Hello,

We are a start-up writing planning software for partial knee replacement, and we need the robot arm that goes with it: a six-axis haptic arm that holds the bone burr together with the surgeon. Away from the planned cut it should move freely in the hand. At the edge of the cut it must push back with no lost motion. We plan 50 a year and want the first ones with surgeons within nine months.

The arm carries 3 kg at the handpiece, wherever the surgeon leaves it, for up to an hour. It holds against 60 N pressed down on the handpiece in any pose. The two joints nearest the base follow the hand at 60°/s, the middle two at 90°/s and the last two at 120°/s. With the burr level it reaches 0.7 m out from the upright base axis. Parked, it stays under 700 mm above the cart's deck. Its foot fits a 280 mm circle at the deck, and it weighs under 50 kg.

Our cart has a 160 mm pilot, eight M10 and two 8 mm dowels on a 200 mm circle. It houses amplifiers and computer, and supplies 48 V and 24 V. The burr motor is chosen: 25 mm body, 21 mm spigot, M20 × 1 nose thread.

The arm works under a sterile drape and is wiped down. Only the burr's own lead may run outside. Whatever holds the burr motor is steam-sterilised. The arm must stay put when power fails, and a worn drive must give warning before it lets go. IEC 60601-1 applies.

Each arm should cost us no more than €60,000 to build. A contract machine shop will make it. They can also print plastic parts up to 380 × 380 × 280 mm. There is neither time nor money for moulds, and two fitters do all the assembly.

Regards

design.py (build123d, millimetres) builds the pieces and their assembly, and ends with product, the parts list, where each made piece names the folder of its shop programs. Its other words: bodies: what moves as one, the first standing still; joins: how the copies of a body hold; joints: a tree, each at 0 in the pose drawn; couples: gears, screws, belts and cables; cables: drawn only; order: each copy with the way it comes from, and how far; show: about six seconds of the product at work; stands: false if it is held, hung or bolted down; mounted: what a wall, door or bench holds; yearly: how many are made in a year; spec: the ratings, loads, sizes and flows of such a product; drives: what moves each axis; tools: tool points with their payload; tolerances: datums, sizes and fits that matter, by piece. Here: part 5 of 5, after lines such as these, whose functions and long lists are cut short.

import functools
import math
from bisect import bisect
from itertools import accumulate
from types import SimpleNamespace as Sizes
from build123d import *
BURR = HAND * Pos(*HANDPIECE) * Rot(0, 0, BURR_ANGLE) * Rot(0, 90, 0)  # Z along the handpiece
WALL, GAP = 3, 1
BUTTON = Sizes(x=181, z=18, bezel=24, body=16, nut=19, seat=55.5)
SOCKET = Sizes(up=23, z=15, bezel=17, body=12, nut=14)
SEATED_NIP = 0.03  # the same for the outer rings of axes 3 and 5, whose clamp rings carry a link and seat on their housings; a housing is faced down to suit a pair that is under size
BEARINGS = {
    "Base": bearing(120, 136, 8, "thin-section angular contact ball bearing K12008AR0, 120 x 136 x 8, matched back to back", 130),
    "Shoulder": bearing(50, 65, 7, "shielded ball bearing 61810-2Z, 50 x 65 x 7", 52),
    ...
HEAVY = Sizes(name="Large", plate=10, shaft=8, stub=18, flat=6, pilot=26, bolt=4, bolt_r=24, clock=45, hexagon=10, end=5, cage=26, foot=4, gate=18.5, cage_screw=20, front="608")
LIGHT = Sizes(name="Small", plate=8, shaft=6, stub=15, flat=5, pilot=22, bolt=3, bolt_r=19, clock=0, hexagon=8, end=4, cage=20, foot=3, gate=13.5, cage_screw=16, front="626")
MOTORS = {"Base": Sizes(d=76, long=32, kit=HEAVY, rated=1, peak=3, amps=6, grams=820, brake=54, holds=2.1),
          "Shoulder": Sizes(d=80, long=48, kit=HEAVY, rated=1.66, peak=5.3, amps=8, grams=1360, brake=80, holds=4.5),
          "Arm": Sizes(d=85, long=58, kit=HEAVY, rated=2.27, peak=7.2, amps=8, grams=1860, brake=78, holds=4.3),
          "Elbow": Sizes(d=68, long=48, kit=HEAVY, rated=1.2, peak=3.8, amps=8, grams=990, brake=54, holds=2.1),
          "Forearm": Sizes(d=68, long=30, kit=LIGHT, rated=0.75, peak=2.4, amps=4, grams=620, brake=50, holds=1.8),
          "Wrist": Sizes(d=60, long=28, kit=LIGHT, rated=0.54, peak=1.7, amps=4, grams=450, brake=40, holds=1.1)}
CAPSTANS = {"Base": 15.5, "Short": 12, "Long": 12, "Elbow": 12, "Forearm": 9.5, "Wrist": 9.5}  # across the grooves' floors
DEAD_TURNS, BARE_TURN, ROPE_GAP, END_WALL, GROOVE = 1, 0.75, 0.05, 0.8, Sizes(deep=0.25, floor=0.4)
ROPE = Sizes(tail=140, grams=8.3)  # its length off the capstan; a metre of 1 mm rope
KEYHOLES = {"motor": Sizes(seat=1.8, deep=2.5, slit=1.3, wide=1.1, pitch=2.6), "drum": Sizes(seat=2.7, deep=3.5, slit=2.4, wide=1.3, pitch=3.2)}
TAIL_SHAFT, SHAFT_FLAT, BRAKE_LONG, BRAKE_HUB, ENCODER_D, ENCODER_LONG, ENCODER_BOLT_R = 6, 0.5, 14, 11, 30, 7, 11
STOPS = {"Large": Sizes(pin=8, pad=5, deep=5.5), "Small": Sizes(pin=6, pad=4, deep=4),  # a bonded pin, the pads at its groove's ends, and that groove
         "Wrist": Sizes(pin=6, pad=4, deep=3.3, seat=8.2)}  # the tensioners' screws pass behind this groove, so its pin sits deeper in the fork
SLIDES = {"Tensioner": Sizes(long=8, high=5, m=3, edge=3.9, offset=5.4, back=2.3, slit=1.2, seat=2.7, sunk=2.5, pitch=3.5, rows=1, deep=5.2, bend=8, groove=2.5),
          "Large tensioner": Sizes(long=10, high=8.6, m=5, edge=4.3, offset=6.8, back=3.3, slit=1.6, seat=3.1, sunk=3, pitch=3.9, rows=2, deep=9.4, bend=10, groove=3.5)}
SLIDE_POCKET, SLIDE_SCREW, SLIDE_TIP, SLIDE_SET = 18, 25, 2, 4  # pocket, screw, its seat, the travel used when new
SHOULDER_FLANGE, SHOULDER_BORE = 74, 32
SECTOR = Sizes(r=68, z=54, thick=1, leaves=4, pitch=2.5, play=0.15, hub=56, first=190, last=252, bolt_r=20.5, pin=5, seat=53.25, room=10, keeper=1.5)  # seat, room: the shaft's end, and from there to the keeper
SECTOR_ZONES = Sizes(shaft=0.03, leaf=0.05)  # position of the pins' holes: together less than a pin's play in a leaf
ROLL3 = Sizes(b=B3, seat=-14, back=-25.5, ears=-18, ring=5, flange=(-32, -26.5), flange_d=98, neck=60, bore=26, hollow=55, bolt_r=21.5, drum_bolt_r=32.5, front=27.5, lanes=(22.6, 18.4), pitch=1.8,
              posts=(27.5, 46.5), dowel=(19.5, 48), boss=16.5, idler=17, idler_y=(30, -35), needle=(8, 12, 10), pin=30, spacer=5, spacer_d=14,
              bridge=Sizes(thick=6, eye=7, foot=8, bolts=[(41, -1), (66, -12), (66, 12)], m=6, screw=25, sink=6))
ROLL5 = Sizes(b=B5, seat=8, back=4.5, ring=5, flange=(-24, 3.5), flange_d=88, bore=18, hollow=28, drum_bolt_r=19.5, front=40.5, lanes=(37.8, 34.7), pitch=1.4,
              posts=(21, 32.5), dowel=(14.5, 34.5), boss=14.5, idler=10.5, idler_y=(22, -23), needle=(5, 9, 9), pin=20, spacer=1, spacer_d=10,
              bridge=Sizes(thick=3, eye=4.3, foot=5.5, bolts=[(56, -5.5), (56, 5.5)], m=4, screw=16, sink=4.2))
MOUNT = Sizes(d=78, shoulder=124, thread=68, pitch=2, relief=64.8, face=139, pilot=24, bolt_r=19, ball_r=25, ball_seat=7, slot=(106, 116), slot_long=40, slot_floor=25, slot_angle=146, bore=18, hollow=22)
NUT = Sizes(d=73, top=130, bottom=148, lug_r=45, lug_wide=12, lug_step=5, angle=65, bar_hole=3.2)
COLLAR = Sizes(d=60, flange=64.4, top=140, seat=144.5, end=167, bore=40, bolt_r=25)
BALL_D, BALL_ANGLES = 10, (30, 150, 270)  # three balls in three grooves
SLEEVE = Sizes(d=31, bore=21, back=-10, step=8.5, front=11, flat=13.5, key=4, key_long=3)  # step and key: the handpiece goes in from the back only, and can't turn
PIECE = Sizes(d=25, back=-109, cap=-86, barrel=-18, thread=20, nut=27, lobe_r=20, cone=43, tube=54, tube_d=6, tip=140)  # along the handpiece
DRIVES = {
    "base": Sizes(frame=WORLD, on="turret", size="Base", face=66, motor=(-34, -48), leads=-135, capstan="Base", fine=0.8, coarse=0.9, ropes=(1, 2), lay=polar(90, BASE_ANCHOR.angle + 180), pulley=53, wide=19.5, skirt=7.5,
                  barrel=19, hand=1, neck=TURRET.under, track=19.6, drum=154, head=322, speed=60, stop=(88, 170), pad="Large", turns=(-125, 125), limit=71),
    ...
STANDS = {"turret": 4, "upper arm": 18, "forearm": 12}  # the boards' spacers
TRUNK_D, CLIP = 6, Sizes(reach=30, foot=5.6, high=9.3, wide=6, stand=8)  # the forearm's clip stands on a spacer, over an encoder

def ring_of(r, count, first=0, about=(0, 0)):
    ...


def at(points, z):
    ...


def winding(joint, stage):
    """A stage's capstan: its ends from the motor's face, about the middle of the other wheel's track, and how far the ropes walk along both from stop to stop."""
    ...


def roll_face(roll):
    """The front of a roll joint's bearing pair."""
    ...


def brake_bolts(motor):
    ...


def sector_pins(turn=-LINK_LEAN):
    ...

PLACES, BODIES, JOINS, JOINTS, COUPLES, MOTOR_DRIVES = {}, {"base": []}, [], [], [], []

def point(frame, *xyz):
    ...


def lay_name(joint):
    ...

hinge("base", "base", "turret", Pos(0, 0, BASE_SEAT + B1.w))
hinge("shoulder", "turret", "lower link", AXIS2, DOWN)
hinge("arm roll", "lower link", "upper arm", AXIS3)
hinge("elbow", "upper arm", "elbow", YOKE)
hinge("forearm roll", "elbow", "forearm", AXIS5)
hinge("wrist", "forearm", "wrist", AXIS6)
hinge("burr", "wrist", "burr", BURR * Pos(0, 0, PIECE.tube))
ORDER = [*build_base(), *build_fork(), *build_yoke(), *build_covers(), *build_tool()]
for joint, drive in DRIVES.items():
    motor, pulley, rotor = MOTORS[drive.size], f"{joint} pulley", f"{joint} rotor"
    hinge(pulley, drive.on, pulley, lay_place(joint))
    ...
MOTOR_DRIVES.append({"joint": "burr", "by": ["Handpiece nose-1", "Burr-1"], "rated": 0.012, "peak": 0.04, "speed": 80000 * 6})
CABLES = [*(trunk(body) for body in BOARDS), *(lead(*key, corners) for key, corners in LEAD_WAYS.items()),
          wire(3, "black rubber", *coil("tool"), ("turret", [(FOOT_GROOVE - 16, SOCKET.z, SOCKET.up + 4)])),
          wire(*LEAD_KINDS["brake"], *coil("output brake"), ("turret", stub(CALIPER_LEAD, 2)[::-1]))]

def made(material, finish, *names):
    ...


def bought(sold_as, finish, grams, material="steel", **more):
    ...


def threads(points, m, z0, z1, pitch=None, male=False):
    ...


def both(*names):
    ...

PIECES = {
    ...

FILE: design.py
    **made("stainless steel 420", "stainless steel", *map(lay_name, DRIVES), *(f"{name} capstan" for name in CAPSTANS), *SLIDES, "Large idler", "Small idler"),  # cut from bar that is sold tempered, QT800
    **made("stainless steel 304", "stainless steel", "Brake sector", "Sector keeper", "Tool flange", "Tool stem", "Handpiece sleeve"),
    **made("stainless steel 420", "blackened steel", "Tool collar"),
    **made("aluminium 6061-T6", "#14803f anodised aluminium", "Coupling nut"),
    **made("FR4", "green plastic", "Junction board"),
    "Ball": {"bought": f"BALL {BALL_D}"},
    "Board spacer": bought("nylon spacer 6 x 3.2 x 4", "white plastic", 0.1, "PA6"),
    **{f"Spacer {high}": bought(f"nylon spacer 6 x 3.2 x {high}", "white plastic", high / 40, "PA6") for high in (CLIP.stand, SECTOR.room, STANDS["forearm"], STANDS["upper arm"])},
    **{f"{name} stop pad": bought(f"polyurethane round cord, 90 Shore A, {s.pad} x {s.deep - 0.5:g}", "#d08a20 plastic", 0.1, "TPU") for name, s in STOPS.items()},
    "Earth lug": bought("tinned ring terminal M3", "nickel", 0.5, "copper"),
    "Trunk grommet": bought("split strain-relief grommet for two 6 mm cables", "black rubber", 4, "rubber EPDM"),
    "Read head": bought("absolute optical read head, 21 bits, 5 V 80 mA, RS-485", "black plastic", 3, "PBT-GF30"),
    "Output brake": bought("spring-applied four-disc caliper brake, 24 V 15 W, 700 N on its pads, with varistor and two holes for 5 mm pins in its foot", "blackened steel", 470),
    "Base connector": bought("keyed 61-way push-pull flange receptacle, shell 24, with earth shell and side outlets, size 20 contacts, 7.5 A a pin", "nickel", 75, "aluminium 6061-T6"),
    "Small idler spacer": bought("shim washer DIN 988, 5 x 10 x 1", "steel", 0.5),
    "Tool socket": bought("keyed 7-way push-pull panel socket for the burr's lead, 48 V 5 A", "dark grey plastic", 12, threads=threads([(0, 0)], SOCKET.body, -16, 0, 1, male=True)),
    "Release button": bought("low-profile momentary push button, 16 mm, 24 V", "#c9c39a plastic", 9, threads=threads([(0, 0)], BUTTON.body, -11, 0, 1, male=True)),
    **{f"{name} nut": bought(f"panel nut M{size.body} x 1", "nickel", size.body / 10, threads=threads([(0, 0)], size.body, -WALL, -WALL - 3, 1)) for name, size in (("Tool socket", SOCKET), ("Release button", BUTTON))},
}
PIECES["Tool mount"]["threads"] = threads([(0, 0)], MOUNT.thread, MOUNT.face, MOUNT.shoulder + 2 * MOUNT.pitch, MOUNT.pitch, male=True)
PIECES["Coupling nut"]["threads"] = threads([(0, 0)], MOUNT.thread, NUT.top, COLLAR.seat - 2 * MOUNT.pitch, MOUNT.pitch)
PIECES["Handpiece nut"]["threads"] = threads([(0, 0)], PIECE.thread, SLEEVE.front, PIECE.nut, 1)
# The burr motor cuts in short bursts and cools between them; its sterile lead and its saline line are left off
for name, finish, grams in (("Handpiece cap", "stainless steel", 30), ("Handpiece barrel", "#2b2b2d paint", 130), ("Handpiece nose", "stainless steel", 90), ("Burr", "stainless steel", 5)):
    PIECES[name] = bought("surgical burr motor, 48 V 100 W, 80,000 rpm, with nose tube and 6 mm fluted ball", finish, grams)
for name, spans, male in (("nose", [(PIECE.nut + 2, SLEEVE.front), (PIECE.barrel, PIECE.barrel - 6)], True), ("cap", [(PIECE.cap, PIECE.cap + 6)], True),
                          ("barrel", [(PIECE.cap, PIECE.cap + 8), (PIECE.barrel, PIECE.barrel - 8)], False)):
    PIECES[f"Handpiece {name}"]["threads"] = [thread for span in spans for thread in threads([(0, 0)], PIECE.thread, *span, 1, male)]
for name, grams in (("Encoder", 7), ("Encoder disc", 1)):
    PIECES[name] = bought("absolute kit encoder, 17 bits, 5 V 60 mA, RS-485", "black plastic", grams, "PBT-GF30")
for size, motor in MOTORS.items():
    sold_as = f"low-cogging brushless servo motor {motor.d} x {motor.long} mm, 48 V, {motor.rated} N m rated, {motor.peak} N m peak at {motor.amps} A, front bearing {motor.kit.front}"
    PIECES[f"{size} motor stator"] = bought(sold_as, "#23262b paint", 0.75 * motor.grams, threads=[*threads(ring_of(motor.kit.bolt_r, 4, motor.kit.clock), motor.kit.bolt, 0, 8),
                                                                                                  *threads(brake_bolts(motor), 3, motor.long, motor.long - 7)])
    PIECES[f"{size} motor rotor"] = bought(sold_as, "steel", 0.25 * motor.grams)
    sold_as, grams = f"power-off permanent-magnet brake {motor.brake} mm, 24 V 6 W, {motor.holds} N m", 0.06 * motor.brake ** 2
    PIECES[f"{size} brake"] = bought(sold_as, "zinc steel", 0.85 * grams, threads=threads(ring_of(ENCODER_BOLT_R, 2, 90), 2.5, BRAKE_LONG, BRAKE_LONG - 5.5))
    PIECES[f"{size} brake disc"] = bought(sold_as, "blackened steel", 0.15 * grams)
for name, bore in (("Shoulder", SHOULDER_BORE), ("Large", ROLL3.bore), ("Small", ROLL5.bore)):
    PIECES[f"{name} cable bush"] = bought(f"nylon cable bush for a {bore} mm hole", "black plastic", 1, "PA6")
for kit, (bore, d, wide), grams in ((HEAVY, ROLL3.needle, 3), (LIGHT, ROLL5.needle, 2)):
    PIECES[f"{kit.name} needle bearing"] = bought(f"drawn cup needle roller bearing HK{bore:02}{wide:02}, {bore} x {d} x {wide}", "steel", grams)
for name, b in BEARINGS.items():
    for ring, share in (("inner", 0.35), ("outer", 0.65)):
        PIECES[f"{name} bearing {ring} ring"] = bought(b.sold_as, "steel", share * b.grams) if b.grams else {"bought": b.sold_as}
for joint, drive in DRIVES.items():
    PIECES[f"Scale {drive.drum}"] = bought(f"stainless ring scale, absolute track, {drive.drum} mm bore", "chrome", drive.drum / 13)
    for stage in KEYHOLES:
        w = winding(joint, stage)
        sold_as = f"set of {2 * w.starts} prestretched tungsten wire ropes, {w.rope} mm, each with its own swaged stop at both ends, cut for the {joint} {stage}"
        metres = 2 * w.starts * (math.pi * (w.d + w.rope) * (w.walk / w.lead + DEAD_TURNS) + ROPE.tail) / 1000
        PIECES[f"{joint.capitalize()} {stage} cable"] = bought(sold_as, "blackened steel", ROPE.grams * metres * w.rope ** 2)
# Screws are class 10.9, and go in with medium threadlocker
for name in PLACES:
    kind, _, size = name.rpartition(" ")
    if standard := {"Screw": "ISO4762", "Cover screw": "ISO4762", "Sunk screw": "ISO10642", "Button screw": "ISO7380", "Set screw": "ISO4026", "Dowel": "ISO2338"}.get(kind):
        PIECES[name] = {"bought": f"{standard} {size}", **({"finish": "blackened steel"} if kind == "Cover screw" else {})}
    elif kind in ("Stop pin", "Hard pin"):
        PIECES[name] = {"bought": f"hardened dowel pin ISO 8734 {size}", "finish": "steel", "material": "bearing steel 100Cr6"}
    elif kind == "Washer":
        PIECES[name] = {"bought": f"wide washer DIN 9021 {size}", "finish": "stainless steel", "material": "stainless steel 304"}
PIECES[f"Set screw M3x{SLIDE_SCREW}"] = bought(f"flat point set screw DIN 913, M3 x {SLIDE_SCREW}", "steel", 1, threads=threads([(0, 0)], 3, 0, -SLIDE_SCREW, male=True))

product = {
    "name": "Six-axis haptic arm for knee surgery",
    "yearly": 50,
    "pieces": PIECES,
    "bodies": BODIES,  # each set of ropes stays on the link that carries its motor, though it winds from wheel to wheel
    # Glue is retaining compound that parts with a puller and mild heat (adhesive on scales, bushes and the elbow fitting; autoclavable epoxy on the tool collar); pressed pins get it too
    "joins": JOINS,
    "joints": JOINTS,  # the coupling nut and the handpiece nut are undone by hand to change the tool; they stand as tightened
    "couples": COUPLES,  # each belt is a set of open ropes, anchored on both wheels
    # With its 3 kg the arm stays under the rated torque of every axis but the second in every pose, and under that of axis 2 in its working poses.
    # When it reaches far backward, axis 2 runs over rated. The controller closes its two brakes as soon as the arm is left still there,
    # and at the latest when the amplifier's model of the winding's heat calls for them.
    # At peak, and on its brakes, every axis holds the arm and 60 N on the sleeve in every pose. The drums' ropes break at 3.5 times their rated pull or more.
    "drives": MOTOR_DRIVES,
    "tools": [{"on": "Handpiece sleeve-1", "at": point(BURR, 0, 0, 0), "payload_kg": 3}],
    # Rails, all from the cart's fused and isolated supply through the base connector, whose shell earths the base plate; no mains enters the arm. 48 V to six amplifiers in the cart,
    # whose limits give the phases 7.5 A peak (axis 2), 6 A (1), 3.7 A (3), 4.5 A (4), 2.6 A (5) and 3.5 A (6); 24 V 2.4 A for the seven brakes, each with a switched return of its own, and for each junction board's
    # converter, which makes 5 V 0.3 A for four encoders.
    # One 16-core trunk (0.5 mm2 phases, 8.5 A plugs) runs to each board: the turret's serves axes 1 and 2, the upper arm's 3 and 4, the forearm's 5 and 6.
    # Its data pairs are twisted and screened; the screens and an earth core leave it at the plug for that link's earth lug, so no bearing carries the earth.
    # A trunk is loose PTFE cores in a braided sleeve, which twist with the joints; it is drawn as one round cable, and no cable's plug is drawn
    # From its board each axis has four leads: motor, brake, motor encoder and read head; both encoders answer on that axis's RS-485 pair.
    # The output brake has a lead of its own, so that it can be tested alone; the release button has a plug on the upper arm's board and a core to the controller's input.
    # The tool socket has a lead of its own from the cutter controller; the burr's sterile lead is plugged in there at surgery.
    # The stop button and its two contactors are in the cart. They cut the cutter and the brake lines at once: the coils empty into 33 V clamps, and the brakes close in some 15 ms.
    # The 48 V goes 0.2 s later, and till then the motors hold the arm, on the cart's battery if the mains has failed.
    "cables": CABLES,
    "order": ORDER,  # the harness has no step: it is threaded as each link is closed, and gets its plugs' housings after
    "show": [{"move": {"shoulder": 24, "elbow": 34, "wrist": 20}, "seconds": 1},
             {"move": {"base": -35, "shoulder": 38, "arm roll": 18, "elbow": 22, "forearm roll": -25, "wrist": 12}, "seconds": 1.2},
             {"move": {"base": -27, "elbow": 19, "forearm roll": 20, "wrist": 24, "burr": 2880}, "seconds": 1},
             {"move": {"base": -35, "arm roll": -12, "elbow": 23, "forearm roll": -15, "wrist": 6, "burr": 5760}, "seconds": 1},
             {"move": {"base": -10, "shoulder": 20, "arm roll": 0, "elbow": 45, "forearm roll": 40, "wrist": 65}, "seconds": 1},
             {"move": {"base": 0, "shoulder": 0, "elbow": 0, "forearm roll": 0, "wrist": 0}, "seconds": 1.2}],
    "tolerances": {"Shoulder shaft": {"general": "ISO 2768-mK", "features": [{"at": spot, "size": "H7", "position": SECTOR_ZONES.shaft} for spot in at(sector_pins(0), SECTOR.seat - SECTOR.pin)]},
                   "Brake sector": {"general": "ISO 2768-mK", "features": [{"at": spot, "size": "H7", "position": SECTOR_ZONES.leaf} for spot in at(sector_pins(), SECTOR.thick / 2)]},
                   **{name: {"general": "ISO 2768-mK", "datums": [[r.b.D / 2 + 5, 0, roll_face(r) - SEATED_NIP], [0, 0, r.seat + r.b.w], [*r.posts, r.seat + r.b.w]],
                             "features": [{"at": [(r.b.lip + r.b.D) / 4, 0, r.seat], "place": 0.02}]} for name, r in (("Arm housing", ROLL3), ("Forearm housing", ROLL5))},
                   "together": [*([plate, "Forearm spindle"] for plate in both("yoke plate")), ["Elbow drum", "Elbow shaft"],
                                ["Shoulder drum", "Shoulder shaft"], ["Shoulder drum", "Lower frame"], ["Shoulder shaft", "Lower frame"]]},
    "stands": False,
    "mounted": ["Base plate-1"],
    "spec": {"grams": 43000,
             "volts": 48, "mates": [["Base plate-1", "PCD 200"]],
             "loads": [{"on": "Handpiece sleeve-1", "newtons": 60, "way": [0, 0, -1]}]},
}
